We run robotics courses at technical colleges, and we own, look after and repair the machines ourselves.
We need a four-wheeled, car-like mobile robot for ROS that steers with its front wheels, 500 a year.

1. Carry 20 kg of experiments, bolted on top, at up to 1.65 m/s on level floors.
2. Climb 10 degree ramps with that load, and cross 20 mm door sills, also with one wheel alone.
3. Keep all four wheels on the ground with any one of them on a 50 mm block.
4. Make a U-turn in a 4 m corridor without reversing.
5. Fit a shelf bay 900 mm deep, 700 wide and 280 high, however the wheels stand.
6. Weigh 25 kg at most without load, so that one person can lift it.
7. Have a 24 V supply on board that gives 240 W without rest, and 1.5 hours of level driving per charge.
8. Carry our standard computer (board 100 x 79 mm, M3 holes 86 x 58 apart, 12 V, 15 W), lidar (77 mm across, four M3 threads on a 42 mm square) and depth camera (165 x 40 x 30 mm, two M3 threads 30 apart). Nothing fixed to the robot may block the lidar's view. The camera tilts by hand, 10 degrees each way.
9. Have a red stop button that cuts drive and steering even if one contact sticks, and stops the robot within 1.5 m on the level.
10. Work indoors, on dry but dusty floors.
11. Let our technicians change a wheel in ten minutes with hand tools. We don't want to stock left- and right-hand versions of any spare.
12. Cost us about 4,000 euros each, sensors included.
13. Suit the maker, a sheet-metal and machining shop that also assembles electronics. It has no welders, and there is money for two moulds or dies.

# The design

### Loads from ramp, sill and knock

I budget 19.5 kg. The pieces add up to an estimated 21.5 kg, so I calculate with that: 41.5 kg loaded, 407 N, about 100 N a wheel.

- Ramp: 407 N x sin 10° x 0.09 m / 2 = 3.2 N·m per driven wheel, plus 0.5 for rolling: 3.7.
- Sill: a 20 mm edge pushes back on a 180 mm front wheel with about 84 N. Two at once ask 168 x 0.09 / 2 + 0.5 = 8.1 N·m per driven wheel, and a grip of 168 / 200 = 0.8. Dust may not give that, so a softer tread or larger wheels have to be worked out.
- Block: 50 mm across a 504 mm track is 5.7°.
- Knock: I assume 1.5 kN on one tyre from ahead, fifteen times its static load. Some bearings pass by under a tenth, so this figure needs a test before release.

The wheelbase is 590 mm and the inner wheel turns 28°. The outer kingpin then runs at √(590² + 1436²) = 1552 mm from the turning centre. With 115 mm out to the hub cap, a U-turn takes 3.3 m.

### Four choices that set the layout

| Question | Option | At the brief's limits |
|---|---|---|
| Wheels on the ground | Rigid frame | A 50 mm block lifts a wheel |
| | Spring at each wheel | Each moves 12.5 mm, so 8 N/mm at most; the body leans, and arms and dampers cost money |
| | Front axle rocks | 8° needs 23 mm under the kingpins; the steering arms have 7 |
| | **Rear axle rocks** | One pin, no springs |
| Drive | One motor, differential | One wheel slipping on dust takes the drive from both |
| | **Two gearmotors** | Each wheel pulls alone |
| Body | Welded frame | The shop has no welders |
| | **Two plates on posts** | Laser, saw and screws |
| Wheels, 2,000 a year | Milled | 2.2 kg of billet each, mostly chips |
| | **Die cast** | Takes one of two tools; serves the price |

### A rear axle that rocks on one pin

The axle rocks 8° each way. Rubber buffers touch at 6.3°, which is 55 mm across the track, so the 50 mm block is reached freely.

A knock from ahead on a rear tyre is 1.5 kN x 252 mm = 380 N·m. In the 20 mm pin that is 480 MPa, too much for C45, so the pin is quenched and tempered 42CrMo4. Its two 6004 bearings, 81 mm apart, take 4.7 kN against a static rating of 5.

The 4.76 mm axle plate alone would let the wheels rise over 4 mm under their load. A folded angle ties the motor brackets to the pivot block and makes the axle deep.

### Torque at the driven wheels

A 100 W motor at 3150 rpm through 18:1, at 81%, gives 4.4 N·m at 175 rpm, against 3.7 on the ramp. That speed is 1.65 m/s. The peak is 12.5 N·m, at a 15 A limit.

A jaw coupling drives a separate wheel shaft in two 6001 bearings, so the gearbox carries no wheel load. Dowels line up motor bracket and bearing block.

### Steering against a sill

Both steering arms point at the middle of the rear axle, so the inner wheel turns further. The servo's 40 mm horn pulls an eye 80 mm from the left kingpin. One wheel at a sill asks 84 N x 0.089 m = 7.5 N·m there, which is 3.8 at the servo. With 0.6 for the bushes it is 4.4 straight ahead, and an estimated 4.8 at most in a turn. The servo stalls at 5.9.

A knock of 134 N·m at a kingpin puts 2.3 kN into the tie rod. A 5 mm rod would buckle at 0.7 kN; this one is 9 mm thick and holds about 5. The arms see about 380 MPa, beyond 6061, so they are 7075.

### Overhung front wheels

The knock puts 3.0 and 4.5 kN on the two front bearings, 24 mm apart. A 6003 and a 6203 bear 3.25 and 4.75. The hollow 17 mm stub axle sees 170 MPa.

### Plates, payload and the lidar's view

The floor plate is 4.76 mm aluminium, about 2.5 kg. In steel it would add 4.8 kg and break the 25 kg limit. The deck is 3.04 mm, 115 mm above it on eight posts, with 30 spare M5 holes. I estimate that it sags 2.5 mm under 20 kg in the middle. At full rock the gearboxes stay 29 mm below its unbent tail, which overhangs the rear panel by 86 mm. The tail's sag with the load there has to be worked out; 4 mm is the most it may be. Posts of 100 mm would carry the load 15 mm lower, but leave only 14 mm there even without sag, less than the 25 mm of ISO 13854.

The lidar stands on 60 mm pillars, so its window starts at 245 mm, 71 above the deck. On 40 mm pillars, experiments more than 51 mm high would block its view behind. The camera's top is at 217, and just under 225 at full downward tilt. Flat on the deck, the lidar would look into the camera. A friction hinge tilts the camera 15° down and 20° up.

### Supply, stop and leads

A 24 V, 6 Ah lithium iron phosphate pack gives 20 A, behind a 40 A fuse. The stop button drops two relays in series, one on each of its contacts, so that either cuts motors and servo, and a small third one that precharges the motor bridges. At rest they lay a brake resistor across the bridges.

Motor and encoder leads pass grommets 43 mm beside the rock axis, at its height, where the axle moves only 6 mm. The deck's leads unplug through a window.

### Pieces, materials and processes

| Pieces | Material | Process and what it asks |
|---|---|---|
| Floor, deck, axle plate, beam, bulkhead | 6061 | Laser; two stock thicknesses |
| Panels, axle top, servo and fan brackets | 5052 | Laser and bend; inside radius 2 or 4 mm |
| Battery straps | 5052 | Bent strips of 1.9 mm sheet |
| Steering arms | 7075 | Laser, reamed; turned over for the other side |
| Knuckles, blocks, supports, motor brackets | 6061 | Milled; a wheel's two bearing seats bored in one set-up |
| Hubs, caps, spacers, collars | 6061 | Turned |
| Stub axles, drive shafts | C45 | Turned, ground |
| Pivot pin and washer | 42CrMo4 | Turned |
| Tie rod; drag rod | 303; 304 stainless | Cut, threaded |
| Posts | 6063 profile | Sawn, tapped |
| Wheels | A380 | Die cast; 1.5° draft |
| Tyres | Natural rubber | Moulded onto the wheel |
| Two boards | FR4 | Etched, soldered |

Bought: gearmotors, couplings, servo, bearings, rod ends, battery, converters, fan, switches, sensors and computer.

### Building and repairing it

The kingpins stand on their heads on the bench. Floor plate, knuckles and beam are lowered onto them, then come steering, rear axle, electrics, side panels, deck and wheels. To change a wheel, a blade lifts the cap and five M4 screws come out; the hub stays on.

### Check against the brief

The model that follows still lacks the brakes and other changes named below, which hold up its release.

| Need | Verdict |
|---|---|
| 1 Payload, speed | Speed met, 1.65 m/s rated; deck sag to be worked out at the tail, and tested |
| 2 Ramp, sills | Ramp torque met, 3.7 of 4.4 N·m; sill torque met, 8.1 of 12.5 at peak; grip open at sills, and on dusty ramps and sills to be tested, 42 mm ground clearance |
| 3 Block | Met, 55 mm before the buffers |
| 4 U-turn | Met, 3.3 of 4 m |
| 5 Shelf | Met, about 810 x 602 x 272 mm at full lock, in 900 x 700 x 280 |
| 6 Mass | Met by estimate, 21.5 kg without the brakes; over my budget |
| 7 Supply | 240 W met (480 W); run time to be tested, 144 Wh at about 65 W is 2.2 h without the brakes' current |
| 8 Sensors, computer | Met by the robot itself; missed with experiments more than 71 mm high, which block the lidar's view behind; the buyer must say whether experiments stand higher |
| 9 Stop | One stuck contact: met by the circuit; distance to be tested, estimated under 1 m |
| 10 Dust | Sealed bearings; to be tested |
| 11 Repair | No handed spares: met; ten minutes to be tested |
| 12 Price | Not costed, which must be done before release; cast wheels, laser-cut plates and an axle without springs serve it |
| 13 Maker | Met: no welds, one die, one mould |

Weak spots, all still open:

- There is no holding brake. After a stop on a 10° ramp the loaded robot rolls on at an estimated 0.75 m/s, so it must be parked on the level. Each gearmotor needs a spring-closed brake that grips when the stop cuts its power: 3.2 / 18 = 0.18 N·m holds the ramp. What stopping asks on top has to be worked out, as do the brakes' weight and current, and whether both fit between the encoders, which end 40 mm apart.
- Nobody may lift the robot by the deck's tail. Marked grips elsewhere aren't in the model yet.
- The linkage has no servo saver, so hard knocks reach the servo's gears; it needs a sprung horn or link.
- Sideways, a rear tyre bears only about 0.5 kN: 0.5 x 90 / 19.8 = 2.3 kN on each of its wheel bearings, which is about their static rating. They must be larger or further apart.
- The knock puts 2.4 kN on a rear wheel's outer bearing, just over its static rating of 2.36. By friction, the pivot block's screws hold only 147 N·m, which is 0.6 kN at a rear tyre; a harder knock loads its dowels, and the full one overloads them, so the block needs stouter screws and dowels. Straight ahead, the front tyres meet most obstacles first; in a turn the rear ones cut inside.
- Changing the battery means taking the deck off. A worn tyre is replaced with its wheel. The buyer must say whether both will do.

design.py (build123d, millimetres) builds the pieces and their assembly, and ends with product, the parts list, where each made piece names the folder of its shop programs. Its other words: bodies: what moves as one, the first standing still; joins: how the copies of a body hold; joints: a tree, each at 0 in the pose drawn; stops: copies that meet at the end of a range; loops: pins that close a linkage; couples: gears, screws, belts and cables; rolls: how it runs on the floor; cables: drawn only; order: each copy with the way it comes from, and how far; show: about six seconds of the product at work; along: threaded on before the wire is fixed; carries: the load of its use; yearly: how many are made in a year; spec: the ratings, loads, sizes and flows of such a product; drives: what moves each axis; tools: tool points with their payload; unit: two parts of one bought reducer or screw. Part 1 of 4:

FILE: design.py
"""A car-like ROS base with servo steering and a rocking, driven rear axle.

The nose points to -y, the robot's left is +x, and the origin lies on the floor under the front axle.
Of each pair of copies the first is the left one.
"""
import functools
from math import acos, atan2, cos, degrees, dist, radians, sin, tan

from build123d import *


# ---------------------------------------------------------------- skeleton
WHEELBASE, TRACK, TYRE_D, TYRE_W = 590, 504, 180, 43
AXLE_Z = TYRE_D / 2
KINGPIN_X = 163
ROCK = 8  # the rear axle rocks so many degrees each way
LOCK, HARD_LOCK = 28, 30  # inner wheel, by the controller and at its stop
THICK, MEDIUM, THIN = 4.76, 3.04, 1.9  # stock sheet for 5, 3 and 2 mm
BEND_R = {MEDIUM: 4, THIN: 2}
PITCH = {3: 0.5, 4: 0.7, 5: 0.8, 6: 1, 8: 1.25, 10: 1.5}
CLEAR = {3: 3.4, 4: 4.5, 5: 5.5, 6: 6.6}
LEAD_IN = 0.5
DOWEL, DOWEL_PRESS, DOWEL_SLIP, DOWEL_DRILL, DOWEL_DEPTH = (4, 10), 3.98, 4.02, 3.8, 7  # ISO 2338: pressed into a plate, a slip fit in what stands on it
DOWEL_SLOT = (5, 4.05)  # length, and width within 0.02; the second dowel of each pair stands in it
SIDES = (1, -1)


def both(*points):
    """Each point on the left and on the right of the centre line."""
    return [(side * x, *rest) for x, *rest in points for side in SIDES]


def grid(across, along, centre=(0, 0)):
    """The four corners of a hole pattern."""
    return [(centre[0] + i * across / 2, centre[1] + k * along / 2) for k in (-1, 1) for i in (-1, 1)]


def turned(point, angle, centre=(0, 0)):
    """A point turned about the origin, then moved to centre."""
    c, s = cos(radians(angle)), sin(radians(angle))
    return centre[0] + point[0] * c - point[1] * s, centre[1] + point[0] * s + point[1] * c


# ---------------------------------------------------------------- frame
FLOOR_Z, POST_H, POST_W = 56, 115, 20  # top of the floor plate
UNDER_Z, DECK_Z = FLOOR_Z - THICK, FLOOR_Z + POST_H
TOP_Z = DECK_Z + MEDIUM
NOSE_Y, WAIST_X, WIDE_X, WAIST_END, HIP_Y = -50, 154, 208, 410, 452
FLANK = [(153, NOSE_Y), (WIDE_X, -17), (WIDE_X, 34), (WAIST_X, 97), (WAIST_X, WAIST_END), (WIDE_X, HIP_Y)]
FLOOR_END, DECK_END, DECK_CORNER, EDGE_R = 518, 602, 12, 2
HIP_ANGLE = degrees(atan2(WIDE_X - WAIST_X, HIP_Y - WAIST_END))
HIP_LENGTH, HIP_POST_AT = 68, 56
POST_INSET = THIN + POST_W / 2
PANEL_POSTS = [(WAIST_X - POST_INSET, 102, 0), (WAIST_X - POST_INSET, 333, 0), (*turned((-POST_INSET, HIP_POST_AT), -HIP_ANGLE, (WAIST_X, WAIST_END)), -HIP_ANGLE)]
POSTS = both((100, NOSE_Y + POST_W / 2), *[p[:2] for p in PANEL_POSTS])
POST_TURNS = [side * turn for turn in (0, *[p[2] for p in PANEL_POSTS]) for side in SIDES]
SLOT_W, SLOT_LIP, SLOT_INSIDE, POST_CORE, POST_BORE, POST_THREAD = 6.2, 1.8, 11, 7.8, 4.2, 15  # 20 x 20 profile, slot 6
SLOT_NUT, SLOT_BALL, SLOT_BALL_AT = (-4.5, 9.5), 3, 6.5  # both ends and the ball, from the thread
PANEL_START, PANEL_H, PANEL_SCREW_Z = 92, 114.5, 47.5
CHEVRON = [(0, 0), (19, 18), (36, 18), (19, 0), (36, -18), (19, -18)]
CHEVRONS_Y, HIP_CHEVRON_AT = (153, 253, 353), 8
WINDOW, WINDOW_Y = (128, 114), 321
DISPLAY_WINDOW, DISPLAY_AT = (30, 14), (-74, 467)
STOP_AT, MAIN_AT, START_AT, CHARGE_AT, DROP_AT = (169, 471), (-169, 471), (0, 468), (94, 416), (0, 126)
MUSHROOM_HOLE, START_HOLE, SOCKET_HOLE, GROMMET_HOLE = 22.3, 19.2, 11, 20  # IEC 60947-5-1 22 mm panel hole
SPARE_M5 = both((124, -39), (189, 4), (177, 56), (80, 49), (142, 187), (142, 270), (123, 278), (99, 364), (142, 408), (142, 434), (99, 499), (123, 499), (188, 501), (188, 582)) + [(0, 581), (52, 239)]
SPARE_SLOT, SPARE_SLOTS = (8, CLEAR[3]), [(0, 158, 90), (0, 227, 90), (35, 192, 0)]  # x, y and turn
SPARE_M3 = both((58, 63), (19, 85), (28, 222), (78, 488), (12, 515), (78, 595)) + [(0, -32), (0, 515), (48, 222), (38, 209), (28, 162), (38, 162), (48, 162)] + grid(47, 18, DISPLAY_AT)
SPARE_SOCKETS = [(-CHARGE_AT[0], CHARGE_AT[1]), (60, START_AT[1])]
FLOOR_SPARES = both((124, -39), (114, 0))
REAR_PANEL_Y, REAR_PANEL_W, REAR_PANEL_FOOT, REAR_PANEL_GAP, REAR_PANEL_BORE = 516, 370, 22, 66, 30
REAR_PANEL_SCREWS = both((50, REAR_PANEL_Y - 15))
REAR_GROMMET_X = 43
REAR_VENTS, REAR_VENT = both(*[(72 + 10 * k, 54) for k in range(6)]), (5, 56)

# ---------------------------------------------------------------- nose
NOSE_PLATE_Y, NOSE_PLATE, NOSE_PLATE_R = 15.5, (100, 42), 4
BULKHEAD_Y, BULKHEAD = 31.5, (156, 56)
CORNER_W, CORNER_L, CORNER_T, CORNER_UP, CORNER_OUT = 17, 22, 4, 12, 13
NOSE_CORNER_X, BULKHEAD_CORNER_X = 40, 70
CORNERS = both((NOSE_CORNER_X, NOSE_PLATE_Y), (BULKHEAD_CORNER_X, BULKHEAD_Y))
REGULATOR, REGULATOR_Z, REGULATOR_PITCH = (60, 32, 10), 80.5, 25
REGULATOR_SCREWS = grid(REGULATOR_PITCH, REGULATOR_PITCH, (0, REGULATOR_Z - FLOOR_Z))

# ---------------------------------------------------------------- steering
# A blow of 1.5 kN on a front tyre is 134 N m at its kingpin. From below, that is 3.6 kN or 34 MPa on each bush, which bears 250;
# from ahead, 2.3 kN in the tie rod, which buckles at 5, and 380 MPa in an arm that yields at 500.
BEAM_Z, BEAM_W = 121, 40
KNUCKLE_IN, KNUCKLE_OUT, KNUCKLE_W = -18, 47, 45
KNUCKLE_UNDER = AXLE_Z - KNUCKLE_W / 2
KINGPIN_D, KINGPIN_L = 10, 80  # ISO 7379 shoulder screw with an M8 end
KING_BUSH, KING_FLANGE, BUSH_GRIP = (15, 17, 9), (23, 1), 0.04  # ISO 3547, lined with PTFE, and so much larger than its H7 seat
KING_FLOAT = 0.3  # the upper bush's flange carries the weight; the lower one's stands so far off its collar
KING_TOP, KING_FOOT = KNUCKLE_UNDER + KNUCKLE_W + KING_FLANGE[1], KNUCKLE_UNDER - KING_FLANGE[1] - KING_FLOAT
KING_SLEEVE_D, KING_HEAD = 14.95, (KING_FLANGE[0], 2)
KING_SLEEVE_L = KING_TOP + KING_HEAD[1] - KING_FOOT
COLLAR_D, COLLAR_NOSE, COLLAR_BORE = 32, 22, 10.1
LOWER_COLLAR, UPPER_COLLAR_H = (4, KING_FOOT - FLOOR_Z), BEAM_Z - KING_TOP - KING_HEAD[1]
KING_CAP = (28, 5)  # the kingpin's shoulder ends 1.5 inside it, so that the nut clamps the stack
SPACER_NOSE, SPACER_PLAY = 1.5, 0.6  # a spacer between bearings is so much smaller than their housing
ARM_L, ARM_BORE = 60, 24
ARM_ANGLE = degrees(atan2(KINGPIN_X, WHEELBASE))  # both arms point at the middle of the rear axle
ARM_EYE, ARM_DRAG_EYE = turned((0, ARM_L), ARM_ANGLE), turned((0, 80), 12)  # for the tie rod and the drag link
ARM_END_R, ARM_BLEND, ARM_ROOT, ARM_NECK, ARM_BELLY = 9, 12, (26, 12), 44, (-32, 52)  # root: where it leaves the knuckle's back and its inner face
ARM_SCREW_ROWS, ARM_MIDDLE, ARM_THREAD = 34, 7.5, 9
ARM_SCREWS, ARM_DOWELS = grid(37, ARM_SCREW_ROWS, (ARM_MIDDLE, 0)), [(ARM_MIDDLE, side * ARM_SCREW_ROWS / 2) for side in SIDES]
ARM_UNDER = KNUCKLE_UNDER - THICK
STOP_D, STOP_H = 12, 18
STEERING_STOP = turned((45, (KNUCKLE_W + STOP_D) / 2), HARD_LOCK, (KINGPIN_X, 0))
BALL_W, EYE_REACH, EYE_THREAD, LINK_GAP, ROD_D, ROD_THREAD = 8, 27, 8, 2, 5, 16  # ISO 12240-4 M5 rod end
TIE_ROD_D, TIE_ROD_END = 9, 14
LINK_Z = KNUCKLE_UNDER + LINK_GAP + BALL_W / 2
HORN_L, HORN_T, HORN_Z = 40, 6, LINK_Z + BALL_W / 2 + LINK_GAP
HORN_SET = -5  # degrees when running straight: the horn then swings about 55 each way, short of dead centre
SERVO_AT, SERVO_Z = (-35, 116), HORN_Z + HORN_T + 2.5
SERVO, SERVO_OFFSET, SERVO_LUG, SERVO_LUG_T, SPLINE_D, SPLINE_H = (30, 65, 48), -16.5, 10.5, 3.5, 8, 7
LUG_PITCH, LUG_BAR = (17, 75), (26, 9)
SERVO_SCREWS = grid(*LUG_PITCH, (0, SERVO_OFFSET))
LUG_BAR_HOLES = both((LUG_PITCH[0] / 2, 0))
SERVO_BRACKET_W, SERVO_BRACKET_END, SERVO_BRACKET_LEG = 56, 28, 23
SERVO_BRACKET_Z = SERVO_Z + SERVO_LUG
SERVO_BRACKET_SCREWS = [(SERVO_AT[0] + side * 17, SERVO_BRACKET_Z - 16) for side in SIDES]
LEFT_EYE, DRAG_EYE = ((KINGPIN_X + x, y) for x, y in (ARM_EYE, ARM_DRAG_EYE))
RIGHT_EYE, HORN_EYE, KEY_HOLE = (-LEFT_EYE[0], LEFT_EYE[1]), turned((0, -HORN_L), HORN_SET, SERVO_AT), 8
TIE_SPAN, DRAG_SPAN = 2 * LEFT_EYE[0], dist(DRAG_EYE, HORN_EYE)
DRAG_ANGLE = degrees(atan2(DRAG_EYE[1] - HORN_EYE[1], DRAG_EYE[0] - HORN_EYE[0]))
TIE_ROD_L, DRAG_ROD_L = (round(span - 2 * (EYE_REACH - EYE_THREAD)) for span in (TIE_SPAN, DRAG_SPAN))

# ---------------------------------------------------------------- wheel shafts and hubs (x from the centre line)
SHAFT_D, WHEEL_BEARING, SHOULDER_BORE = 12, (12, 28, 8), 26  # 6001-2RS at the rear
WHEEL_SEAT = 28  # a bearing block holds its two bearings 20 apart
# A front wheel is overhung: the blow of 1.5 kN is 3.0 kN on a bearing that bears 3.25, 4.5 kN on one that bears 4.75, and 170 MPa in the stub axle.
STUB_D, KNUCKLE_BORE = 17, 30
INBOARD_BEARING, OUTBOARD_BEARING = (STUB_D, 35, 10), (STUB_D, 40, 12)  # 6003-2RS and 6203-2RS
INBOARD_SEAT, OUTBOARD_SEAT = 35, 13  # their depths from the knuckle's face
END_FLOAT = 0.2  # between the bearings and their cover, which must not load the balls
KNUCKLE_FACE = KINGPIN_X + KNUCKLE_OUT
BLOCK_X, BLOCK_T, BLOCK_W, BLOCK_H = 216, 20, 60, 54
BLOCK_BOSS = (35, WHEEL_SEAT + 2)  # it reaches into the wheel's cup: diameter, and its end from the block's inner face
FRONT_BEARINGS = (KNUCKLE_FACE - INBOARD_SEAT, KNUCKLE_FACE - END_FLOAT - OUTBOARD_BEARING[2])
REAR_BEARINGS = (BLOCK_X + END_FLOAT, BLOCK_X + WHEEL_SEAT - WHEEL_BEARING[2])
COVER_W, COVER_R, COVER_BORE, COVER_SCREWS, COVER_THREAD = 39, 4.5, 24, grid(30, 30), 7
KNUCKLE_COVER_W, KNUCKLE_COVER_R, KNUCKLE_COVER_BORE, KNUCKLE_SCREWS = 44, 2, 35, grid(36, 36)
HUB_X, HUB_FLANGE, HUB_PILOT = BLOCK_X + BLOCK_BOSS[1] + 1, (36, 11), (19.95, 8)  # diameter and length
HUB_L = HUB_FLANGE[1] + HUB_PILOT[1]
HUB_BORE, SLEEVE_BORE, SLEEVE_D = 12.02, 12.1, 16
FRONT_SLEEVE_D, FRONT_SLEEVE_BORE, FRONT_NOSE_D, FRONT_SLEEVE_NOSE = 26, 17.1, 22, 1
SHAFT_END, SHAFT_THREAD, SHAFT_CENTRE = HUB_X + HUB_L - 1, 11, 6
STUB_HEAD, DRIVE_HEAD = (FRONT_NOSE_D, 3), (15, 18)
STUB_X, DRIVE_X = FRONT_BEARINGS[0] - STUB_HEAD[1], REAR_BEARINGS[0] - DRIVE_HEAD[1]
STUB_SEAT = (STUB_D, HUB_X - 1 - STUB_X)  # it ends short of the hub, so that the end screw clamps the stack
STUB_HOLLOW = (10, 62)  # drilled from the head to save weight
HUB_KEY, HUB_KEY_X = (4, 16, 2.5), HUB_X + 8.5  # DIN 6885 A: width, length, depth in the shaft
COUPLING_KEY, COUPLING_KEY_X, MOTOR_KEY = (5, 12, 3), 206, (4, 12, 2.5)
KEYWAY_TO = 7.8
END_WASHER = (17, CLEAR[5], 3)  # outside, bore and thickness

# ---------------------------------------------------------------- wheel (z outward from the tyre's middle)
RIM_R, RIM_IN_R, RIM_LIP_R, RIM_WALL, DRAFT = 72.5, 69.5, 77, 3, 1.5
SPOKES, FORK_R, FORK_ANGLE, FACE_T, RIB_W, RIB_BACK = 5, 38, 22, 5, 1.8, -14
POCKET_R, WINDOW_R, ROOT_R, SMALL_R = 2.5, 1.2, 0.8, 0.6  # inside corners of the casting
STEM_W, PRONG_W, STEM_SLIT = 9.5, 4.6, (30.5, 11, 2, 21.9)  # slit: radius, length, width, floor
CROWN_AT, CUP_TOP, CUP_R, CUP_IN_R = (44, 25.5), 22.5, 22, 18.2
WEB_Z = HUB_X + HUB_FLANGE[1] - TRACK / 2
WEB_T, WEB_BORE, WHEEL_PCD = 4, 20, 28
WHEEL_SCREWS = [turned((WHEEL_PCD / 2, 0), 360 * (k + 0.5) / SPOKES) for k in range(SPOKES)]
CAP_SEAT, CAP_SKIRT, CAP_POCKET = (38, 5), (37.8, 33, 6), 6  # the skirt (outside, inside, length) bottoms in the seat, which leaves 1 under the lip for a blade
CAP_LIP, CAP_DOME = (40, 1), 1.5
CAP_RING, CAP_GROOVE = (35, 1.5), (35.5, 2, 1)  # the O-ring is squeezed a sixth and lets go at about 50 N; its groove's root, width and start
CAP_H, CAP_Z = CAP_SKIRT[2] + CAP_LIP[1] + CAP_DOME, CUP_TOP - CAP_SEAT[1]
WHEEL_PHASE = {1: 25, -1: 56}
TREADS, TREAD_DEPTH, GROOVE_W, GROOVES_Z, CROWN, SHOULDER_R, WALL_RIBS = 24, 1.5, 1.4, (-3.8, 0, 3.8), 1, 3, 48
SICKLE_FLOOR, SICKLE_DRAFT = 0.8, 25

# ---------------------------------------------------------------- rear axle (y from the axle line for the axle plate's holes, from the origin elsewhere)
AXLE_PLATE, AXLE_PLATE_R = (452, 134), 8
MOTOR_X, BRACKET_T, BRACKET_W, BRACKET_H, BRACKET_FOOT, BRACKET_FOOT_T = 160, 10, 64, 58, 55, 6
MOTOR_D, GEARBOX_L, MOTOR_L, ENCODER_L, MOTOR_SPIGOT, MOTOR_SHAFT_L, RATIO = 60, 52, 70, 18, 28, 25, 18
MOTOR_SCREWS = grid(32, 32)
BRACKET_ROWS, BRACKET_MIDDLE = 46, 30
BRACKET_SCREWS, BRACKET_DOWELS = grid(16, BRACKET_ROWS, (BRACKET_MIDDLE, 0)), [(BRACKET_MIDDLE, side * BRACKET_ROWS / 2) for side in SIDES]
BRACKET_EDGE_SCREWS = [(BRACKET_T / 2, z) for z in (8, 40)]  # in both edges, so that one bracket serves both sides
BLOCK_SCREWS, BLOCK_DOWELS = ([(BLOCK_T / 2, side * y) for side in SIDES] for y in (24, 13))
EDGE_THREAD, TOP_THREAD = 13, 10.5
COUPLING_X, COUPLING_D, COUPLING_HUB, COUPLING_JAWS = 171.5, 30, 14, 12
PIVOT_BLOCK_Y, PIVOT_BLOCK_T, PIVOT_BLOCK_H, PIVOT_W, PIVOT_DOWEL_X = 524, 25, 52, 60, 13
PIVOT_SLOT, PIVOT_CHEEK = 24.2, (4, 46)  # two cheeks, so deep and high, hold the pin's head by its flats while the nut is turned
PIVOT_BLOCK_SCREWS, PIVOT_BLOCK_DOWELS = grid(44, 11, (0, PIVOT_BLOCK_T / 2)), both((PIVOT_DOWEL_X, PIVOT_BLOCK_T / 2))
# A blow of 1.5 kN on one rear tyre is 380 N m: 480 MPa in the pin, and 4.7 kN on bearings that bear 5.
PIVOT_D, PIVOT_BORE, PIVOT_HEAD, PIVOT_END, PIVOT_WASHER = 20, 20.02, (24, 5), (10, 19), (25, 4)
PIVOT_BEARING, PIVOT_SHOULDER, PIVOT_PLAY = (PIVOT_D, 42, 12), 38, 0.3  # 6004-2RS in H7 seats, and their end play
SUPPORT_T, SUPPORT_H, SUPPORT_CHAMFER, SUPPORT_SCREW_X, SUPPORT_FRONT, SUPPORT_BACK = 16, 60, 12, 23, 420, 513
SUPPORT_SCREWS, SUPPORT_DOWELS = (both((x, SUPPORT_FRONT + SUPPORT_T / 2), (x, SUPPORT_BACK - SUPPORT_T / 2)) for x in (SUPPORT_SCREW_X, PIVOT_DOWEL_X))
PIVOT_L = PIVOT_BLOCK_Y + PIVOT_BLOCK_T - SUPPORT_FRONT - 1  # it ends inside the front bearing, so that the nut clamps the stack
# At full rock the gearboxes, the axle's highest points, stay 29 under the deck, and 25 or more when its load bends it (ISO 13854).
AXLE_TOP_Y, AXLE_WEB_W, AXLE_WEB_GAP, AXLE_FLANGE = WHEELBASE - BRACKET_W / 2, 350, 1, (240, 20)  # the flange's width, and its reach at the ends
AXLE_NOTCH, AXLE_NOTCH_X = (32, 10, 5), 44  # width, height and radius; open below, so that the top goes on and off over the leads of motor and encoder
OUTLET_TURN, LEAD_Z = 45, FLOOR_Z + 6  # their outlets point so far down from the nose
AXLE_WEB_HOLES = both(*[(MOTOR_X + x, z) for x, z in BRACKET_EDGE_SCREWS])
ROCK_STOP, ROCK_STOP_WALL, ROCK_STOP_Y, ROCK_STOP_SCREWS = (30, 45, 40), 10, 503, both((9, 0))
ROCK_STOP_Z = FLOOR_Z + THIN
# The axle plate meets a buffer at 6.3 degrees, and has squeezed it 3 at full rock: 360 N, or 52 N m.
BUFFER_D, BUFFER_H, BUFFER_STUD, BUFFER_REACH, BUFFER_SQUEEZE = 20, 15, (6, 10), 30, 3
BUFFER_Z = ROCK_STOP_Z + ROCK_STOP[2] - ROCK_STOP_WALL
BUFFER_X = round((BUFFER_Z - BUFFER_H + BUFFER_SQUEEZE - AXLE_Z + (AXLE_Z - FLOOR_Z) / cos(radians(ROCK))) / tan(radians(ROCK)), 1)
ROCK_STOP_HOLES = both(*[(BUFFER_X + x, ROCK_STOP_Y) for x, _ in ROCK_STOP_SCREWS])
AXLE_PIVOT_HOLES, AXLE_PIVOT_DOWELS = ([(x, PIVOT_BLOCK_Y - WHEELBASE + y) for x, y in points] for points in (PIVOT_BLOCK_SCREWS, PIVOT_BLOCK_DOWELS))
AXLE_BLOCK_HOLES = both(*[(BLOCK_X + x, y) for x, y in BLOCK_SCREWS]) + AXLE_PIVOT_HOLES
AXLE_FOOT_HOLES = both(*[(MOTOR_X + x, y) for x, y in BRACKET_SCREWS])
AXLE_DOWELS = both(*[(MOTOR_X + x, y) for x, y in BRACKET_DOWELS], *[(BLOCK_X + x, y) for x, y in BLOCK_DOWELS]) + AXLE_PIVOT_DOWELS

# ---------------------------------------------------------------- sensors
LIDAR_Y, LIDAR_D, LIDAR_H, LIDAR_BASE, LIDAR_PILLAR = 47, 77, 38, 11, 60
LIDAR_SCREWS = grid(42, 42, (0, LIDAR_Y))
CAMERA, CAMERA_Y, CAMERA_Z = (165, 40, 30), -36, 202
LENSES, LENS_D, SEAM = (-37, 13, 39), 13, 0.5
HINGE_Y, HINGE_Z, HINGE_R, HINGE_LEAF = -31, 180, 3.5, 2
HINGE_SCREWS, CAMERA_SCREWS = both((12, -41), (21, -41)), both((15, -14))

# ---------------------------------------------------------------- electrics between the plates
BATTERY, BATTERY_Y = (180, 70, 66), 200
PAD_T, PAD_GAP = 6, 4  # straps and end stops squeeze their foam by a third
STRAP_X, STRAP_W, STRAP_FOOT, STRAP_SCREW, STRAP_PLAY = 55, 24, 20, 13, 0.5
STRAP_SCREWS = grid(2 * STRAP_X, BATTERY[1] + 2 * STRAP_SCREW, (0, BATTERY_Y))
BATTERY_STOP_X = BATTERY[0] / 2 + PAD_GAP
BATTERY_STOP_SCREWS = both((BATTERY_STOP_X + CORNER_OUT, BATTERY_Y))
BOARD_T, BOARD_PILLAR, BOARD_HOLE, BOARD_R = 1.6, 8, 3.2, 3
BOARD_Z = FLOOR_Z + BOARD_PILLAR
DRIVE_BOARD, DRIVE_BOARD_AT, DRIVE_BOARD_HOLES = (104, 156), (-76, 340), grid(94, 146) + both((47, 0))
CONTROLLER, CONTROLLER_AT, CONTROLLER_HOLES = (84, 62), (84, 398), grid(74, 52)
COMPUTER, COMPUTER_AT, COMPUTER_HOLES = (79, 100), (86, 308), grid(58, 86, (5, 0))
BOARD_SCREWS = [(at[0] + x, at[1] + y) for at, holes in ((DRIVE_BOARD_AT, DRIVE_BOARD_HOLES), (CONTROLLER_AT, CONTROLLER_HOLES), (COMPUTER_AT, COMPUTER_HOLES)) for x, y in holes]
CONVERTER, CONVERTER_AT, CONVERTER_PITCH = (46, 34, 20), (100, 468), 58
CONVERTER_SCREWS = [(CONVERTER_AT[0] + side * CONVERTER_PITCH / 2, CONVERTER_AT[1]) for side in SIDES]
FAN_AT, FAN_W, FAN_T, FAN_BORE, FAN_SCREWS, GUARD_T = (-83, 441, 109), 60, 25, 57, grid(50, 50), 1.6
FAN_BRACKET_W, FAN_BRACKET_FOOT, FAN_SLOT_W, FAN_SLOTS = 66, 24, 6.5, [(5, 56), (15, 48), (25, 28)]
FAN_BRACKET_SCREWS = [(FAN_AT[0] + side * 22, FAN_AT[1] + FAN_T + 17) for side in SIDES]
# Mated pairs of socket and plug: width, depth and height; XT pairs are keyed by their outline, XH pairs by two ribs, VH pairs by their latch.
PLUGS = {"XT60": (15.6, 8.2, 24), "XT30": (10.2, 5.2, 18), "VH2": (7.9, 8.5, 16.5), "VH3": (11.8, 8.5, 16.5),
         "XH2": (7.4, 5.8, 10), "XH3": (9.9, 5.8, 10), "XH4": (12.4, 5.8, 10), "XH15": (39.9, 5.8, 10), "USB": (8, 5, 22)}
DRIVE_SOCKETS = {  # kind, x, y and turn on the board; those of the deck's leads lie under its window, and no two of them are alike
    "battery": ("XT60", -28, -71, 0), "converter": ("XT30", 46, -46, 90), "regulator": ("XT30", -45, 13, 90), "brake": ("XT30", -9, -28, 180),
    "right motor": ("XT30", -20, 72, 0), "left motor": ("XT30", 20, 72, 0),
    "main switch": ("VH2", 34, -70, 0), "charge": ("VH3", 34, -59, 0), "stop": ("XH4", 47, -28, 90), "fan": ("XH2", 47, -13, 90), "control": ("XH15", 47, 26.5, 90)}
POWER_PINS = {"XT60": (4.5, 7.2, 2), "XT30": (1.8, 5, 2), "VH2": (1.7, 3.96, 2), "VH3": (1.7, 3.96, 3)}  # hole, pitch and count
FUSES_AT, FUSE_PEG = [(15, -70), (15, -59)], 2.4
CONTROLLER_SOCKETS = {
    "control": ("XH15", -35, 0, 90), "right encoder": ("XH4", -20, 25, 0), "left encoder": ("XH4", -3, 25, 0),
    "CAN": ("XH3", 20, 25, 0), "servo": ("XH3", 35, 0, 90), "USB": ("USB", -18, -25, 0)}
HOLDER, HOLDER_TAB, HOLDER_LEAD = (13, 32, 30), -12, 9  # a fuse holder, its screw from the middle, and the height of its leads
MAIN_FUSE_AT = (-2, 300)
HOLDER_SCREW = (MAIN_FUSE_AT[0] + HOLDER_TAB, MAIN_FUSE_AT[1])
RESISTOR, RESISTOR_AT, RESISTOR_FOOT, RESISTOR_TAGS = (13.5, 27, 14), (0, 360), 2, 49
RESISTOR_HOLES = [(side * 9.9, side * 9.15) for side in SIDES]
RESISTOR_SCREWS = [(RESISTOR_AT[0] + x, RESISTOR_AT[1] + y) for x, y in RESISTOR_HOLES]
TIE_BASE, TIE_LOOP, TIE_H = (13, 13, 4), 8.4, 9
FLOOR_TIES, DECK_TIES_Y, AXLE_TIE_Y = [*both((124, BATTERY_Y)), (87, 100)], (180, 248), SUPPORT_BACK - SUPPORT_T / 2
FLOOR_M4 = [(x, y - CORNER_OUT) for x, y in CORNERS] + REAR_PANEL_SCREWS + STRAP_SCREWS + BATTERY_STOP_SCREWS + CONVERTER_SCREWS + FAN_BRACKET_SCREWS + [HOLDER_SCREW]
FLOOR_M3 = BOARD_SCREWS + RESISTOR_SCREWS

UP = (Align.CENTER, Align.CENTER, Align.MIN)
DOWN = (Align.CENTER, Align.CENTER, Align.MAX)


# ================================================================ features that many pieces share
def core_depth(size, depth):
    """How deep the tap drill goes for a thread of that depth."""
    return depth + 3 * PITCH[size]


def tapped(plane, points, size, depth):
    """Blind tapped holes that enter the plane against its normal."""
    with Locations(plane), Locations(*points):
        Cylinder(size / 2, depth, align=DOWN, mode=Mode.SUBTRACT)
        Cylinder((size - PITCH[size]) / 2, core_depth(size, depth), align=DOWN, mode=Mode.SUBTRACT)


def pierce(*groups):
    """Round holes in the open sketch: (diameter, centres) for each size."""
    for d, centres in groups:
        with Locations(*centres):
            Circle(d / 2, mode=Mode.SUBTRACT)


def seat(plane, d, depth):
    """A bore with its lead-in, entering the plane against its normal."""
    with Locations(plane):
        Cylinder(d / 2, depth, align=DOWN, mode=Mode.SUBTRACT)
        Cone(d / 2 - LEAD_IN, d / 2 + LEAD_IN, 2 * LEAD_IN, align=DOWN, mode=Mode.SUBTRACT)


def led_in(d, length):
    """A bore along z through a turned piece, with a lead-in at both ends."""
    for end in (Plane.XY.offset(length), -Plane.XY):
        seat(end, d, length)


def dowel_holes(points):
    """In the face that a block stands on: a reamed hole locates it, and a slot that points at the hole keeps it from turning."""
    hole, slot = (Vector(point) for point in points)
    with Locations(hole):
        Cylinder(DOWEL_SLIP / 2, DOWEL_DEPTH, align=UP, mode=Mode.SUBTRACT)
    with BuildSketch(Plane(slot, x_dir=hole - slot, z_dir=(0, 0, 1))) as outline:
        SlotOverall(*DOWEL_SLOT)
    extrude(outline.sketch, amount=DOWEL_DEPTH, mode=Mode.SUBTRACT)
    with Locations(*points):
        Cylinder(DOWEL_DRILL / 2, DOWEL_DEPTH + 0.5, align=UP, mode=Mode.SUBTRACT)
        with Locations((0, 0, DOWEL_DEPTH + 0.5)):
            Cone(DOWEL_DRILL / 2, 0, 0.3 * DOWEL_DRILL, align=UP, mode=Mode.SUBTRACT)


def half_section(*points):
    """The (radius, z) outline of a round piece, for revolve."""
    with BuildSketch(Plane.XZ) as section:
        Polygon(*points, align=None)
    return section.sketch


def centre_hole(d, z):
    """The 60 degree centre in a shaft's end, as the last two points of its outline."""
    return (d / 2, z), (0, z - d * cos(radians(30)))


def bent_section(plane, middle, thickness):
    """The edge of a bent sheet, from the corners of its middle line."""
    with BuildSketch(plane) as section:
        with BuildLine():
            FilletPolyline(*middle, radius=BEND_R[thickness] + thickness / 2)
        trace(line_width=thickness)
    return section.sketch


def hexagon(across):
    return RegularPolygon(across / 2, 6, major_radius=False)


def mirrored(half):
    return [*half, *[(-x, y) for x, y in reversed(half)]]


def ring(outside, bore, length):
    with BuildPart() as part:
        with BuildSketch():
            Circle(outside / 2)
            Circle(bore / 2, mode=Mode.SUBTRACT)
        extrude(amount=length)
    return part.part


def centred_spacer(nose, housing, bore, length):
    """Its noses bear on the inner rings; its body keeps it on the housing's axis until the shaft is through."""
    with BuildPart() as part:
        Cylinder(nose / 2, length, align=UP)
        with Locations((0, 0, SPACER_NOSE)):
            Cylinder((housing - SPACER_PLAY) / 2, length - 2 * SPACER_NOSE, align=UP)
        led_in(bore, length)
    return part.part


# ================================================================ frame
def make_floor_plate():
    with BuildPart() as plate:
        with BuildSketch() as outline:
            Polygon(*mirrored([*FLANK, (WIDE_X, FLOOR_END)]), align=None)
            fillet(outline.vertices(), EDGE_R)
            pierce((CLEAR[5], POSTS + FLOOR_SPARES + ROCK_STOP_HOLES + both(STEERING_STOP)), (CLEAR[6], SUPPORT_SCREWS), (KINGPIN_D, both((KINGPIN_X, 0))))
            pierce((3, FLOOR_M3), (4, FLOOR_M4), (DOWEL_PRESS, SUPPORT_DOWELS))  # tapped and reamed
            pierce((KEY_HOLE, [LEFT_EYE, RIGHT_EYE, DRAG_EYE, HORN_EYE, SERVO_AT]))  # for the key of the link bolts and the horn's screw
        extrude(amount=THICK)
    return plate.part


def make_deck():
    with BuildPart() as deck:
        with BuildSketch() as outline:
            Polygon(*mirrored([*FLANK, (WIDE_X, DECK_END - DECK_CORNER), (WIDE_X - DECK_CORNER, DECK_END)]), align=None)
            fillet(outline.vertices(), EDGE_R)
            with Locations((0, WINDOW_Y)):
                RectangleRounded(*WINDOW, 1, mode=Mode.SUBTRACT)
            with Locations(DISPLAY_AT):
                RectangleRounded(*DISPLAY_WINDOW, 1, mode=Mode.SUBTRACT)
            with Locations(*[Pos(x, y) * Rot(0, 0, turn) for x, y, turn in SPARE_SLOTS]):
                SlotOverall(*SPARE_SLOT, mode=Mode.SUBTRACT)
            pierce((CLEAR[5], POSTS + SPARE_M5), (CLEAR[3], SPARE_M3 + LIDAR_SCREWS), (3, HINGE_SCREWS))
            pierce((MUSHROOM_HOLE, [STOP_AT, MAIN_AT]), (START_HOLE, [START_AT]), (SOCKET_HOLE, [CHARGE_AT, *SPARE_SOCKETS]), (GROMMET_HOLE, [DROP_AT]))
        extrude(amount=MEDIUM)
    return deck.part


def post_section():
    """The slotted 20 x 20 profile, without its core hole."""
    face, lip, core = POST_W / 2, POST_W / 2 - SLOT_LIP, POST_CORE / 2
    with BuildSketch() as section:
        RectangleRounded(POST_W, POST_W, 1.5)
        with PolarLocations(0, 4):
            Polygon(*mirrored([(core - 1.1, core), (SLOT_INSIDE / 2, SLOT_INSIDE / 2 + 1.1), (SLOT_INSIDE / 2, lip), (SLOT_W / 2, lip), (SLOT_W / 2, face + 1)]), align=None, mode=Mode.SUBTRACT)
    return section.sketch


def make_post():
    with BuildPart() as post:
        extrude(post_section(), amount=POST_H)
        Cylinder(POST_BORE / 2, POST_H, align=UP, mode=Mode.SUBTRACT)
        with Locations(Plane.XY.offset(POST_H), -Plane.XY):
            Cylinder(5 / 2, POST_THREAD, align=DOWN, mode=Mode.SUBTRACT)
    return post.part


PANEL_KNEE = (WAIST_X - THIN / 2, WAIST_END + THIN / 2 * tan(radians(HIP_ANGLE / 2)))
PANEL_LINE = [(PANEL_KNEE[0], PANEL_START), PANEL_KNEE, turned((-THIN / 2, HIP_LENGTH), -HIP_ANGLE, (WAIST_X, WAIST_END))]


def make_side_panel():
    """The same above and below its middle, so that it serves both sides."""
    waist = Plane((WAIST_X, 0, 0), x_dir=(0, 1, 0), z_dir=(1, 0, 0))
    hip = Plane((WAIST_X, WAIST_END, 0), x_dir=(*turned((0, 1), -HIP_ANGLE), 0), z_dir=(*turned((1, 0), -HIP_ANGLE), 0))
    with BuildPart() as panel:
        extrude(bent_section(Plane.XY, PANEL_LINE, THIN), amount=PANEL_H / 2, both=True)
        for plane, chevrons, screws in ((waist, CHEVRONS_Y, [p[1] for p in PANEL_POSTS[:2]]), (hip, [HIP_CHEVRON_AT], [HIP_POST_AT])):
            with BuildSketch(plane):
                with Locations(*[(at, 0) for at in chevrons]):
                    Polygon(*reversed(CHEVRON), align=None)
                with Locations(*[(at, side * PANEL_SCREW_Z) for at in screws for side in SIDES]):
                    Circle(CLEAR[4] / 2)
            extrude(amount=THIN + 0.5, both=True, mode=Mode.SUBTRACT)
    return panel.part


REAR_PANEL_LINE = [(-THIN / 2, PANEL_H), (-THIN / 2, THIN / 2), (-REAR_PANEL_FOOT, THIN / 2)]


def make_rear_panel():
    """Closes the body ahead of the rocking axle, stiffens the floor plate's end and props the deck's tail."""
    with BuildPart() as panel:
        extrude(bent_section(Plane.YZ, REAR_PANEL_LINE, THIN), amount=REAR_PANEL_W / 2, both=True)
        with BuildSketch(Plane.XZ):
            with Locations((0, AXLE_Z - FLOOR_Z)):
                Circle(REAR_PANEL_BORE / 2)
            with Locations(*both((REAR_GROMMET_X, AXLE_Z - FLOOR_Z))):
                Circle(GROMMET_HOLE / 2)
            with Locations(*REAR_VENTS):
                SlotOverall(REAR_VENT[1], REAR_VENT[0], rotation=90)
            with Locations(*both((BUFFER_X, BUFFER_Z + ROCK_STOP_WALL / 2 - FLOOR_Z))):
                RectangleRounded(ROCK_STOP[0] + 2, ROCK_STOP_WALL + 2, 1)
        extrude(amount=THIN, mode=Mode.SUBTRACT)
        with BuildSketch():
            Rectangle(REAR_PANEL_GAP, 2 * REAR_PANEL_FOOT)
            with Locations(*[(x, y - REAR_PANEL_Y) for x, y in REAR_PANEL_SCREWS]):
                Circle(CLEAR[4] / 2)
            with Locations(*[(x, y - REAR_PANEL_Y) for x, y in ROCK_STOP_HOLES]):
                Circle(CLEAR[5] / 2)
        extrude(amount=2 * THIN + BEND_R[THIN], mode=Mode.SUBTRACT)
    return panel.part


def upright_plate(size, *holes):
    """A plate that stands on its long edge, with round upper corners."""
    with BuildPart() as plate:
        with BuildSketch() as outline:
            Rectangle(*size, align=(Align.CENTER, Align.MIN))
            fillet(outline.vertices().group_by(Axis.Y)[-1], NOSE_PLATE_R)
            pierce(*holes)
        extrude(amount=THICK)
    return plate.part


NOSE_PLATE_M4 = both((NOSE_CORNER_X, CORNER_UP))
BULKHEAD_M4 = both((BULKHEAD_CORNER_X, CORNER_UP)) + [(x, z - FLOOR_Z) for x, z in SERVO_BRACKET_SCREWS]


def make_nose_plate():
    """Carries and cools the servo's regulator."""
    return upright_plate(NOSE_PLATE, (4, NOSE_PLATE_M4), (CLEAR[3], REGULATOR_SCREWS))


def make_bulkhead():
    """Carries the servo's bracket."""
    return upright_plate(BULKHEAD, (4, BULKHEAD_M4))


# ================================================================ steering
def make_beam():
    """Ties the tops of the kingpins together."""
    with BuildPart() as beam:
        with BuildSketch():
            SlotCenterToCenter(2 * KINGPIN_X, BEAM_W)
            pierce((KINGPIN_D, both((KINGPIN_X, 0))))
        extrude(amount=THICK)
    return beam.part


def make_knuckle():
    """Origin where kingpin and wheel axis cross; the wheel is toward +x."""
    face, top, under = Plane.YZ.offset(KNUCKLE_OUT), Plane.XY.offset(KNUCKLE_W / 2), Plane((0, 0, -KNUCKLE_W / 2), x_dir=(1, 0, 0), z_dir=(0, 0, -1))
    with BuildPart() as knuckle:
        with BuildSketch(Plane.YZ.offset(KNUCKLE_IN)):
            Rectangle(KNUCKLE_W, KNUCKLE_W)
            Circle(KNUCKLE_BORE / 2, mode=Mode.SUBTRACT)
        extrude(amount=KNUCKLE_OUT - KNUCKLE_IN)
        seat(face, OUTBOARD_BEARING[1], OUTBOARD_SEAT)
        seat(face.offset(-OUTBOARD_SEAT), INBOARD_BEARING[1], INBOARD_SEAT - OUTBOARD_SEAT)
        for end in (top, under):
            seat(end, KING_BUSH[1], KNUCKLE_W)
        tapped(face, KNUCKLE_SCREWS, 3, COVER_THREAD)
        tapped(under, ARM_SCREWS, 4, ARM_THREAD)
        dowel_holes([(*p, -KNUCKLE_W / 2) for p in ARM_DOWELS])
    return knuckle.part


def make_steering_arm():
    """Lies under the knuckle on two dowels; turned over, it is the right one. Its eyes are tapped, so that the link bolts stand in them as studs."""
    half, (x, y) = KNUCKLE_W / 2, ARM_DRAG_EYE
    blends = [(ARM_ROOT[0], half), (x + ARM_END_R, ARM_NECK), ARM_BELLY, (KNUCKLE_IN, ARM_ROOT[1])]
    tip = [(x + side * ARM_END_R, y + ARM_END_R) for side in SIDES]
    with BuildPart() as arm:
        with BuildSketch() as outline:
            Polygon((KNUCKLE_IN, -half), (KNUCKLE_OUT, -half), (KNUCKLE_OUT, half), *blends[:2], *tip, *blends[2:], align=None)
            for corners, radius in ((blends, ARM_BLEND), (tip, ARM_END_R - 1)):
                fillet([outline.vertices().sort_by_distance((*p, 0))[0] for p in corners], radius)
            pierce((ARM_BORE, [(0, 0)]), (CLEAR[4], ARM_SCREWS), (DOWEL_PRESS, ARM_DOWELS), (ROD_D, [ARM_EYE, ARM_DRAG_EYE]))
        extrude(amount=THICK)
    return arm.part


def make_lower_collar():
    """Its nose reaches through the arm, and carries the kingpin's sleeve."""
    disc, height = LOWER_COLLAR
    with BuildPart() as collar:
        Cylinder(COLLAR_D / 2, disc, align=UP)
        Cylinder(COLLAR_NOSE / 2, height, align=UP)
        led_in(COLLAR_BORE, height)
    return collar.part


def make_upper_collar():
    with BuildPart() as collar:
        Cylinder(COLLAR_D / 2, UPPER_COLLAR_H, align=UP)
        led_in(COLLAR_BORE, UPPER_COLLAR_H)
    return collar.part


def make_kingpin_cap():
    with BuildPart() as cap:
        Cylinder(KING_CAP[0] / 2, KING_CAP[1], align=UP)
        chamfer(cap.edges().sort_by(Axis.Z)[-1], 1)
        Hole(COLLAR_BORE / 2)
    return cap.part


def make_kingpin_sleeve():
    """Clamped on the kingpin, head up: both bushes turn on it, and the upper one's flange bears on its head."""
    with BuildPart() as sleeve:
        Cylinder(KING_SLEEVE_D / 2, KING_SLEEVE_L, align=UP)
        chamfer(sleeve.edges().sort_by(Axis.Z)[-1], LEAD_IN)
        Cylinder(KING_HEAD[0] / 2, KING_HEAD[1], align=UP)
        led_in(COLLAR_BORE, KING_SLEEVE_L)
    return sleeve.part


def make_steering_stop():
    return ring(STOP_D, 5, STOP_H)  # tapped through


def make_tie_rod():
    with BuildPart() as rod:
        Cylinder(ROD_D / 2, TIE_ROD_L)  # M5 at both ends
        Cylinder(TIE_ROD_D / 2, TIE_ROD_L - 2 * TIE_ROD_END)
        rims = rod.edges().filter_by(GeomType.CIRCLE)
        chamfer(rims.group_by(SortBy.RADIUS)[-1] + rims.sort_by(Axis.Z)[::len(rims) - 1], LEAD_IN)
    return rod.part


def make_drag_rod():
    with BuildPart() as rod:
        Cylinder(ROD_D / 2, DRAG_ROD_L)  # M5 at both ends
        chamfer(rod.edges().filter_by(GeomType.CIRCLE), LEAD_IN)
    return rod.part


SERVO_BRACKET_BACK = BULKHEAD_Y + THICK - SERVO_AT[1]
SERVO_BRACKET_LINE = [(SERVO_BRACKET_END, -MEDIUM / 2), (SERVO_BRACKET_BACK + MEDIUM / 2, -MEDIUM / 2), (SERVO_BRACKET_BACK + MEDIUM / 2, -SERVO_BRACKET_LEG)]
SERVO_WINDOW = (SERVO[0] + 1, SERVO[1] + 1)


def make_servo_bracket():
    """Origin on the servo's axis, in the face that its lugs lie on."""
    with BuildPart() as bracket:
        extrude(bent_section(Plane.YZ, SERVO_BRACKET_LINE, MEDIUM), amount=SERVO_BRACKET_W / 2, both=True)
        with BuildSketch():
            with Locations((0, SERVO_OFFSET)):
                RectangleRounded(*SERVO_WINDOW, 1.5)
            with Locations(*SERVO_SCREWS):
                Circle(CLEAR[4] / 2)
        extrude(amount=-MEDIUM, mode=Mode.SUBTRACT)
        with BuildSketch(Plane.XZ.offset(-SERVO_BRACKET_BACK)):
            with Locations(*[(x - SERVO_AT[0], z - SERVO_BRACKET_Z) for x, z in SERVO_BRACKET_SCREWS]):
                Circle(CLEAR[4] / 2)
        extrude(amount=-MEDIUM, mode=Mode.SUBTRACT)
    return bracket.part


def make_lug_bar():
    """Takes two of the servo's screws under the bracket, where a nut would lie too near the case for a spanner."""
    with BuildPart() as bar:
        with BuildSketch():
            RectangleRounded(*LUG_BAR, 1)
            pierce((4, LUG_BAR_HOLES))
        extrude(amount=THICK)
    return bar.part


# ================================================================ shafts, hubs and wheels
def keyseat(d, z, key):
    """A closed keyseat on the +x side of a shaft along z."""
    width, length, depth = key
    with BuildSketch(Plane.YZ.offset(d / 2 - depth)) as outline:
        with Locations((0, z)):
            SlotOverall(length, width, rotation=90)
    extrude(outline.sketch, amount=depth, mode=Mode.SUBTRACT)


def shaft_outline(head, length, thick=None):
    """(radius, z) from the head's back to the wheel's end; thick is the diameter and the end of a stouter length behind the head."""
    r, h = head[0] / 2, head[1]
    step = [(thick[0] / 2, h), (thick[0] / 2, thick[1] - LEAD_IN), (thick[0] / 2 - LEAD_IN, thick[1]), (SHAFT_D / 2, thick[1])] if thick else [(SHAFT_D / 2, h)]
    return [(r - LEAD_IN, 0), (r, LEAD_IN), (r, h), *step, (SHAFT_D / 2, length - LEAD_IN), (SHAFT_D / 2 - LEAD_IN, length)]


def make_stub_axle():
    """The end screw draws head, bearings, spacers and hub together."""
    length, (d, depth) = SHAFT_END - STUB_X, STUB_HOLLOW
    with BuildPart() as axle:
        revolve(half_section((0, depth + 0.3 * d), (d / 2, depth), (d / 2, 0), *shaft_outline(STUB_HEAD, length, STUB_SEAT), *centre_hole(SHAFT_CENTRE, length)), Axis.Z)
        keyseat(SHAFT_D, HUB_KEY_X - STUB_X, HUB_KEY)
        tapped(Plane.XY.offset(length), [(0, 0)], 5, SHAFT_THREAD)
    return axle.part


def make_drive_shaft():
    length = SHAFT_END - DRIVE_X
    with BuildPart() as shaft:
        revolve(half_section((0, 0), *shaft_outline(DRIVE_HEAD, length), *centre_hole(SHAFT_CENTRE, length)), Axis.Z)
        keyseat(SHAFT_D, HUB_KEY_X - DRIVE_X, HUB_KEY)
        keyseat(DRIVE_HEAD[0], COUPLING_KEY_X - DRIVE_X, COUPLING_KEY)
        tapped(Plane.XY.offset(length), [(0, 0)], 5, SHAFT_THREAD)
    return shaft.part


BEARING_SPACER_L = WHEEL_SEAT - END_FLOAT - 2 * WHEEL_BEARING[2]
FRONT_SPACER_L = FRONT_BEARINGS[1] - FRONT_BEARINGS[0] - INBOARD_BEARING[2]
FRONT_SLEEVE_L, REAR_SLEEVE_L = HUB_X - FRONT_BEARINGS[1] - OUTBOARD_BEARING[2], HUB_X - REAR_BEARINGS[1] - WHEEL_BEARING[2]


def make_bearing_spacer():
    return centred_spacer(SLEEVE_D, WHEEL_BEARING[1], SLEEVE_BORE, BEARING_SPACER_L)


def make_front_spacer():
    return centred_spacer(FRONT_NOSE_D, INBOARD_BEARING[1], FRONT_SLEEVE_BORE, FRONT_SPACER_L)


def make_front_sleeve():
    with BuildPart() as sleeve:
        Cylinder(FRONT_NOSE_D / 2, FRONT_SLEEVE_L, align=UP)
        Cylinder(FRONT_SLEEVE_D / 2, FRONT_SLEEVE_L - FRONT_SLEEVE_NOSE, align=UP)
        led_in(FRONT_SLEEVE_BORE, FRONT_SLEEVE_L)
    return sleeve.part


def make_rear_sleeve():
    return ring(SLEEVE_D, SLEEVE_BORE, REAR_SLEEVE_L)

def cover(width, radius, bore, screws, thickness):
    """It stands over the bearing's outer ring only."""
    with BuildPart() as part:
        with BuildSketch():
            RectangleRounded(width, width, radius)
            pierce((bore, [(0, 0)]), (CLEAR[3], screws))
        extrude(amount=thickness)
    return part.part


def make_bearing_cover():
    return cover(COVER_W, COVER_R, COVER_BORE, COVER_SCREWS, MEDIUM)


def make_knuckle_cover():
    return cover(KNUCKLE_COVER_W, KNUCKLE_COVER_R, KNUCKLE_COVER_BORE, KNUCKLE_SCREWS, THIN)


def make_hub():
    with BuildPart() as hub:
        Cylinder(HUB_PILOT[0] / 2, HUB_L, align=UP)
        chamfer(hub.edges().sort_by(Axis.Z)[-1], LEAD_IN)
        with BuildSketch():
            Circle(HUB_FLANGE[0] / 2)
            pierce((4, WHEEL_SCREWS))
        extrude(amount=HUB_FLANGE[1])
        chamfer(hub.edges().filter_by(GeomType.CIRCLE).group_by(SortBy.RADIUS)[-1].sort_by(Axis.Z)[-1], LEAD_IN)
        seat(-Plane.XY, HUB_BORE, HUB_L)
        Box(KEYWAY_TO, HUB_KEY[0], HUB_L, align=(Align.MIN, Align.CENTER, Align.MIN), mode=Mode.SUBTRACT)
    return hub.part


def make_hub_washer():
    return ring(*END_WASHER)


def slope(height):
    """How far a drafted wall leans over that height."""
    return height * tan(radians(DRAFT))


RIM_OUTSIDE = [(RIM_LIP_R, -TYRE_W / 2), (RIM_R + slope(TYRE_W / 2 - RIB_BACK), RIB_BACK), (RIM_R, TYRE_W / 2)]


def wheel_face(lift=0):
    """Three (radius, z) points on the crowned face of the spokes, from the rim inward."""
    return [(r, z + lift) for r, z in ((RIM_IN_R, TYRE_W / 2), CROWN_AT, (CUP_R, CUP_TOP))]


def wheel_section(stock=0, filled=False):
    """Barrel, spokes and centre cup in one outline; filled leaves out the hollow side."""
    face = wheel_face(stock)
    front = [face[2], (CUP_IN_R + slope(CUP_TOP - WEB_Z - WEB_T), CUP_TOP + stock), (CUP_IN_R, WEB_Z + WEB_T), (0, WEB_Z + WEB_T)]
    outside = [*RIM_OUTSIDE[:2], (RIM_R, TYRE_W / 2 + stock), face[0]]
    with BuildSketch(Plane.XZ) as section:
        with BuildLine():
            Polyline(outside)
            ThreePointArc(face)
            if filled:
                Polyline(*front, (0, -TYRE_W / 2), outside[0])
            else:
                cup = [(CUP_IN_R, WEB_Z - stock), (CUP_IN_R + slope(WEB_Z - RIB_BACK), RIB_BACK)]
                Polyline(*front, (0, WEB_Z - stock), *cup, (RIM_IN_R, RIB_BACK), (RIM_LIP_R - RIM_WALL, -TYRE_W / 2), outside[0])
        make_face()
        fillet(section.vertices().sort_by_distance((*front[2], 0))[0], SMALL_R)
        if stock and not filled:
            fillet(section.vertices().sort_by_distance((*cup[0], 0))[0], SMALL_R)
    return section.sketch


def strut(start, end, width):
    """The corners of a bar between two points."""
    angle = degrees(atan2(end[1] - start[1], end[0] - start[0]))
    return [turned((0, side * width / 2), angle, point) for point, side in ((start, -1), (end, -1), (end, 1), (start, 1))]


PRONG_TIP = turned((RIM_R - 1.2, 0), FORK_ANGLE)
SPOKE_LINES = [((CUP_R - 2, 0), (FORK_R + 1, 0)), *[((FORK_R, 0), (PRONG_TIP[0], side * PRONG_TIP[1])) for side in SIDES]]
RIB_LINES = [((CUP_R - 2, 0), (FORK_R, 0)), *SPOKE_LINES[1:]]


def wheel_pockets():
    """The drafted hollows between two spokes and in a fork, from the back to the underside of the face."""
    back, start = wheel_face(-FACE_T), RIB_BACK - 3
    underside = Edge.make_three_point_arc(*back)
    with BuildSketch(Plane.XY.offset(start)) as outlines:
        Circle(RIM_IN_R + slope(back[0][1] - start))
        Circle(CUP_R - slope(back[2][1] - start), mode=Mode.SUBTRACT)
        with PolarLocations(0, SPOKES):
            for line in RIB_LINES:
                Polygon(*strut(*line, RIB_W), align=None, mode=Mode.SUBTRACT)
        fillet(outlines.vertices(), POCKET_R)
    with BuildSketch(Plane.XZ) as room:
        with Locations(underside.arc_center):
            Circle(underside.radius)
        with Locations((CUP_IN_R, start)):
            Rectangle(RIM_LIP_R - CUP_IN_R, TYRE_W, align=Align.MIN, mode=Mode.INTERSECT)
    pockets = []
    for angle in (180 / SPOKES, 360 / SPOKES):
        with BuildPart() as pocket:
            extrude(outlines.sketch.faces().sort_by_distance((*turned((RIM_IN_R - 10, 0), angle), start))[0], amount=CROWN_AT[1] - start, taper=DRAFT)
            revolve(room.sketch, Axis.Z, mode=Mode.INTERSECT)
            fillet([edge for edge in pocket.edges() if edge.bounding_box().min.Z > 0], ROOT_R)
        pockets.append(pocket.part)
    return pockets


def stem_slits():
    """A shallow slit along each spoke's stem."""
    radius, length, width, floor = STEM_SLIT
    with BuildPart() as slits:
        with BuildSketch(Plane.XY.offset(floor)):
            with PolarLocations(radius, SPOKES):
                RectangleRounded(length, width, ROOT_R)
        extrude(amount=5, taper=-5)
        fillet(slits.edges().group_by(Axis.Z)[0], SMALL_R)
    return slits.part


def wheel_windows():
    """The openings in the face, which leave five forked spokes."""
    with BuildPart() as windows:
        with BuildSketch(Plane.XY.offset(TYRE_W / 2 - FACE_T - 1)) as outlines:
            Circle(RIM_IN_R - 1.5)
            Circle(CUP_R + 1, mode=Mode.SUBTRACT)
            with PolarLocations(0, SPOKES):
                for line, width in zip(SPOKE_LINES, (STEM_W, PRONG_W, PRONG_W)):
                    Polygon(*strut(*line, width), align=None, mode=Mode.SUBTRACT)
                Polygon((FORK_R - 6, STEM_W / 2), (FORK_R - 6, -STEM_W / 2), (FORK_R + 5, -STEM_W / 2 - 1), (FORK_R + 5, STEM_W / 2 + 1), align=None, mode=Mode.SUBTRACT)
            fillet([v for v in outlines.vertices() if Vector(v).length < CUP_R + 2], 7.5)
            fillet([v for v in outlines.vertices() if Vector(v).length > FORK_R + 4], WINDOW_R)
        extrude(amount=2 * FACE_T + 2, taper=DRAFT)
    return windows.part


@functools.cache
def make_wheel():
    """A die casting: each spoke is a crowned face on a deep rib."""
    with BuildPart() as wheel:
        revolve(wheel_section(), Axis.Z)
        with PolarLocations(0, SPOKES):
            add(wheel_pockets(), mode=Mode.SUBTRACT)
        add(wheel_windows(), mode=Mode.SUBTRACT)
        add(stem_slits(), mode=Mode.SUBTRACT)
        seat(Plane.XY.offset(CUP_TOP), *CAP_SEAT)
        with BuildSketch(Plane.XY.offset(WEB_Z)):
            Circle(WEB_BORE / 2)
            with Locations(*WHEEL_SCREWS):
                Circle(CLEAR[4] / 2)
        extrude(amount=WEB_T, mode=Mode.SUBTRACT)
    return wheel.part


def make_hub_cap():
    """A slip fit that its O-ring holds; origin at the skirt's end."""
    (outside, inside, skirt), (lip, edge), (root, width, start) = CAP_SKIRT, CAP_LIP, CAP_GROOVE
    with BuildPart() as cap:
        with BuildSketch(Plane.XZ):
            with BuildLine():
                Polyline((lip / 2, skirt + edge), (lip / 2, skirt), (outside / 2, skirt), (outside / 2, LEAD_IN), (outside / 2 - LEAD_IN, 0), (0, 0), (0, CAP_H))
                TangentArc((0, CAP_H), (lip / 2, skirt + edge), tangent=(1, 0))
            make_face()
            with Locations((root / 2, start)):
                Rectangle(outside - root, width, align=Align.MIN, mode=Mode.SUBTRACT)
        revolve(axis=Axis.Z)
        Cylinder(inside / 2, CAP_POCKET, align=UP, mode=Mode.SUBTRACT)
    return cap.part


def tyre_section(inner=RIM_OUTSIDE):
    r, half = TYRE_D / 2, TYRE_W / 2
    with BuildSketch(Plane.XZ) as section:
        with BuildLine():
            ThreePointArc((r - CROWN, -half), (r, 0), (r - CROWN, half))
            Polyline((r - CROWN, -half), *inner, (r - CROWN, half))
        make_face()
        fillet([v for v in section.vertices() if v.X > r - 2 * CROWN], SHOULDER_R)
    return section.sketch


def tread_grooves():
    """Three grooves all round, and on each shoulder a row of sickles with a short sipe in each."""
    floor, half = TYRE_D / 2 - TREAD_DEPTH, TYRE_W / 2
    with BuildSketch() as marks:
        with BuildLine():
            ThreePointArc((-12, half - 3.5), (-4, 10.5), (12, 6.5))
            PolarLine((2.5, 19), 8, -55)
        trace(line_width=SICKLE_FLOOR)
    with BuildPart() as pitch:
        with BuildSketch(Plane.YZ.offset(floor - CROWN / 2)):
            with PolarLocations(0, 2):
                add(marks.sketch)
        extrude(amount=TREAD_DEPTH + CROWN, taper=-SICKLE_DRAFT)
    with BuildPart() as grooves:
        with PolarLocations(0, TREADS):
            add(pitch.part)
        with BuildSketch(Plane.XZ):
            with Locations(*[(floor, z) for z in GROOVES_Z]):
                Rectangle(2 * TREAD_DEPTH, GROOVE_W, align=(Align.MIN, Align.CENTER))
        revolve(axis=Axis.Z)
    return grooves.part


def wall_marks():
    """Radial flutes round the outer side wall."""
    with BuildPart() as marks:
        with BuildSketch(Plane.XY.offset(TYRE_W / 2 - 0.5)):
            with PolarLocations((RIM_R + TYRE_D / 2) / 2 - 1, WALL_RIBS):
                Rectangle(8, 2)
        extrude(amount=1)
    return marks.part


@functools.cache
def make_tyre():
    with BuildPart() as tyre:
        revolve(tyre_section(), Axis.Z)
        add(tread_grooves(), mode=Mode.SUBTRACT)
        add(wall_marks(), mode=Mode.SUBTRACT)
    return tyre.part


# ================================================================ rocking rear axle
def make_axle_plate():
    with BuildPart() as plate:
        with BuildSketch():
            RectangleRounded(*AXLE_PLATE, AXLE_PLATE_R)
            RectangleRounded(2 * (BLOCK_X + BLOCK_T), BLOCK_W, EDGE_R)  # a tongue under each bearing block
            pierce((CLEAR[5], AXLE_BLOCK_HOLES + AXLE_FOOT_HOLES), (DOWEL_PRESS, AXLE_DOWELS))
        extrude(amount=THICK)
    return plate.part
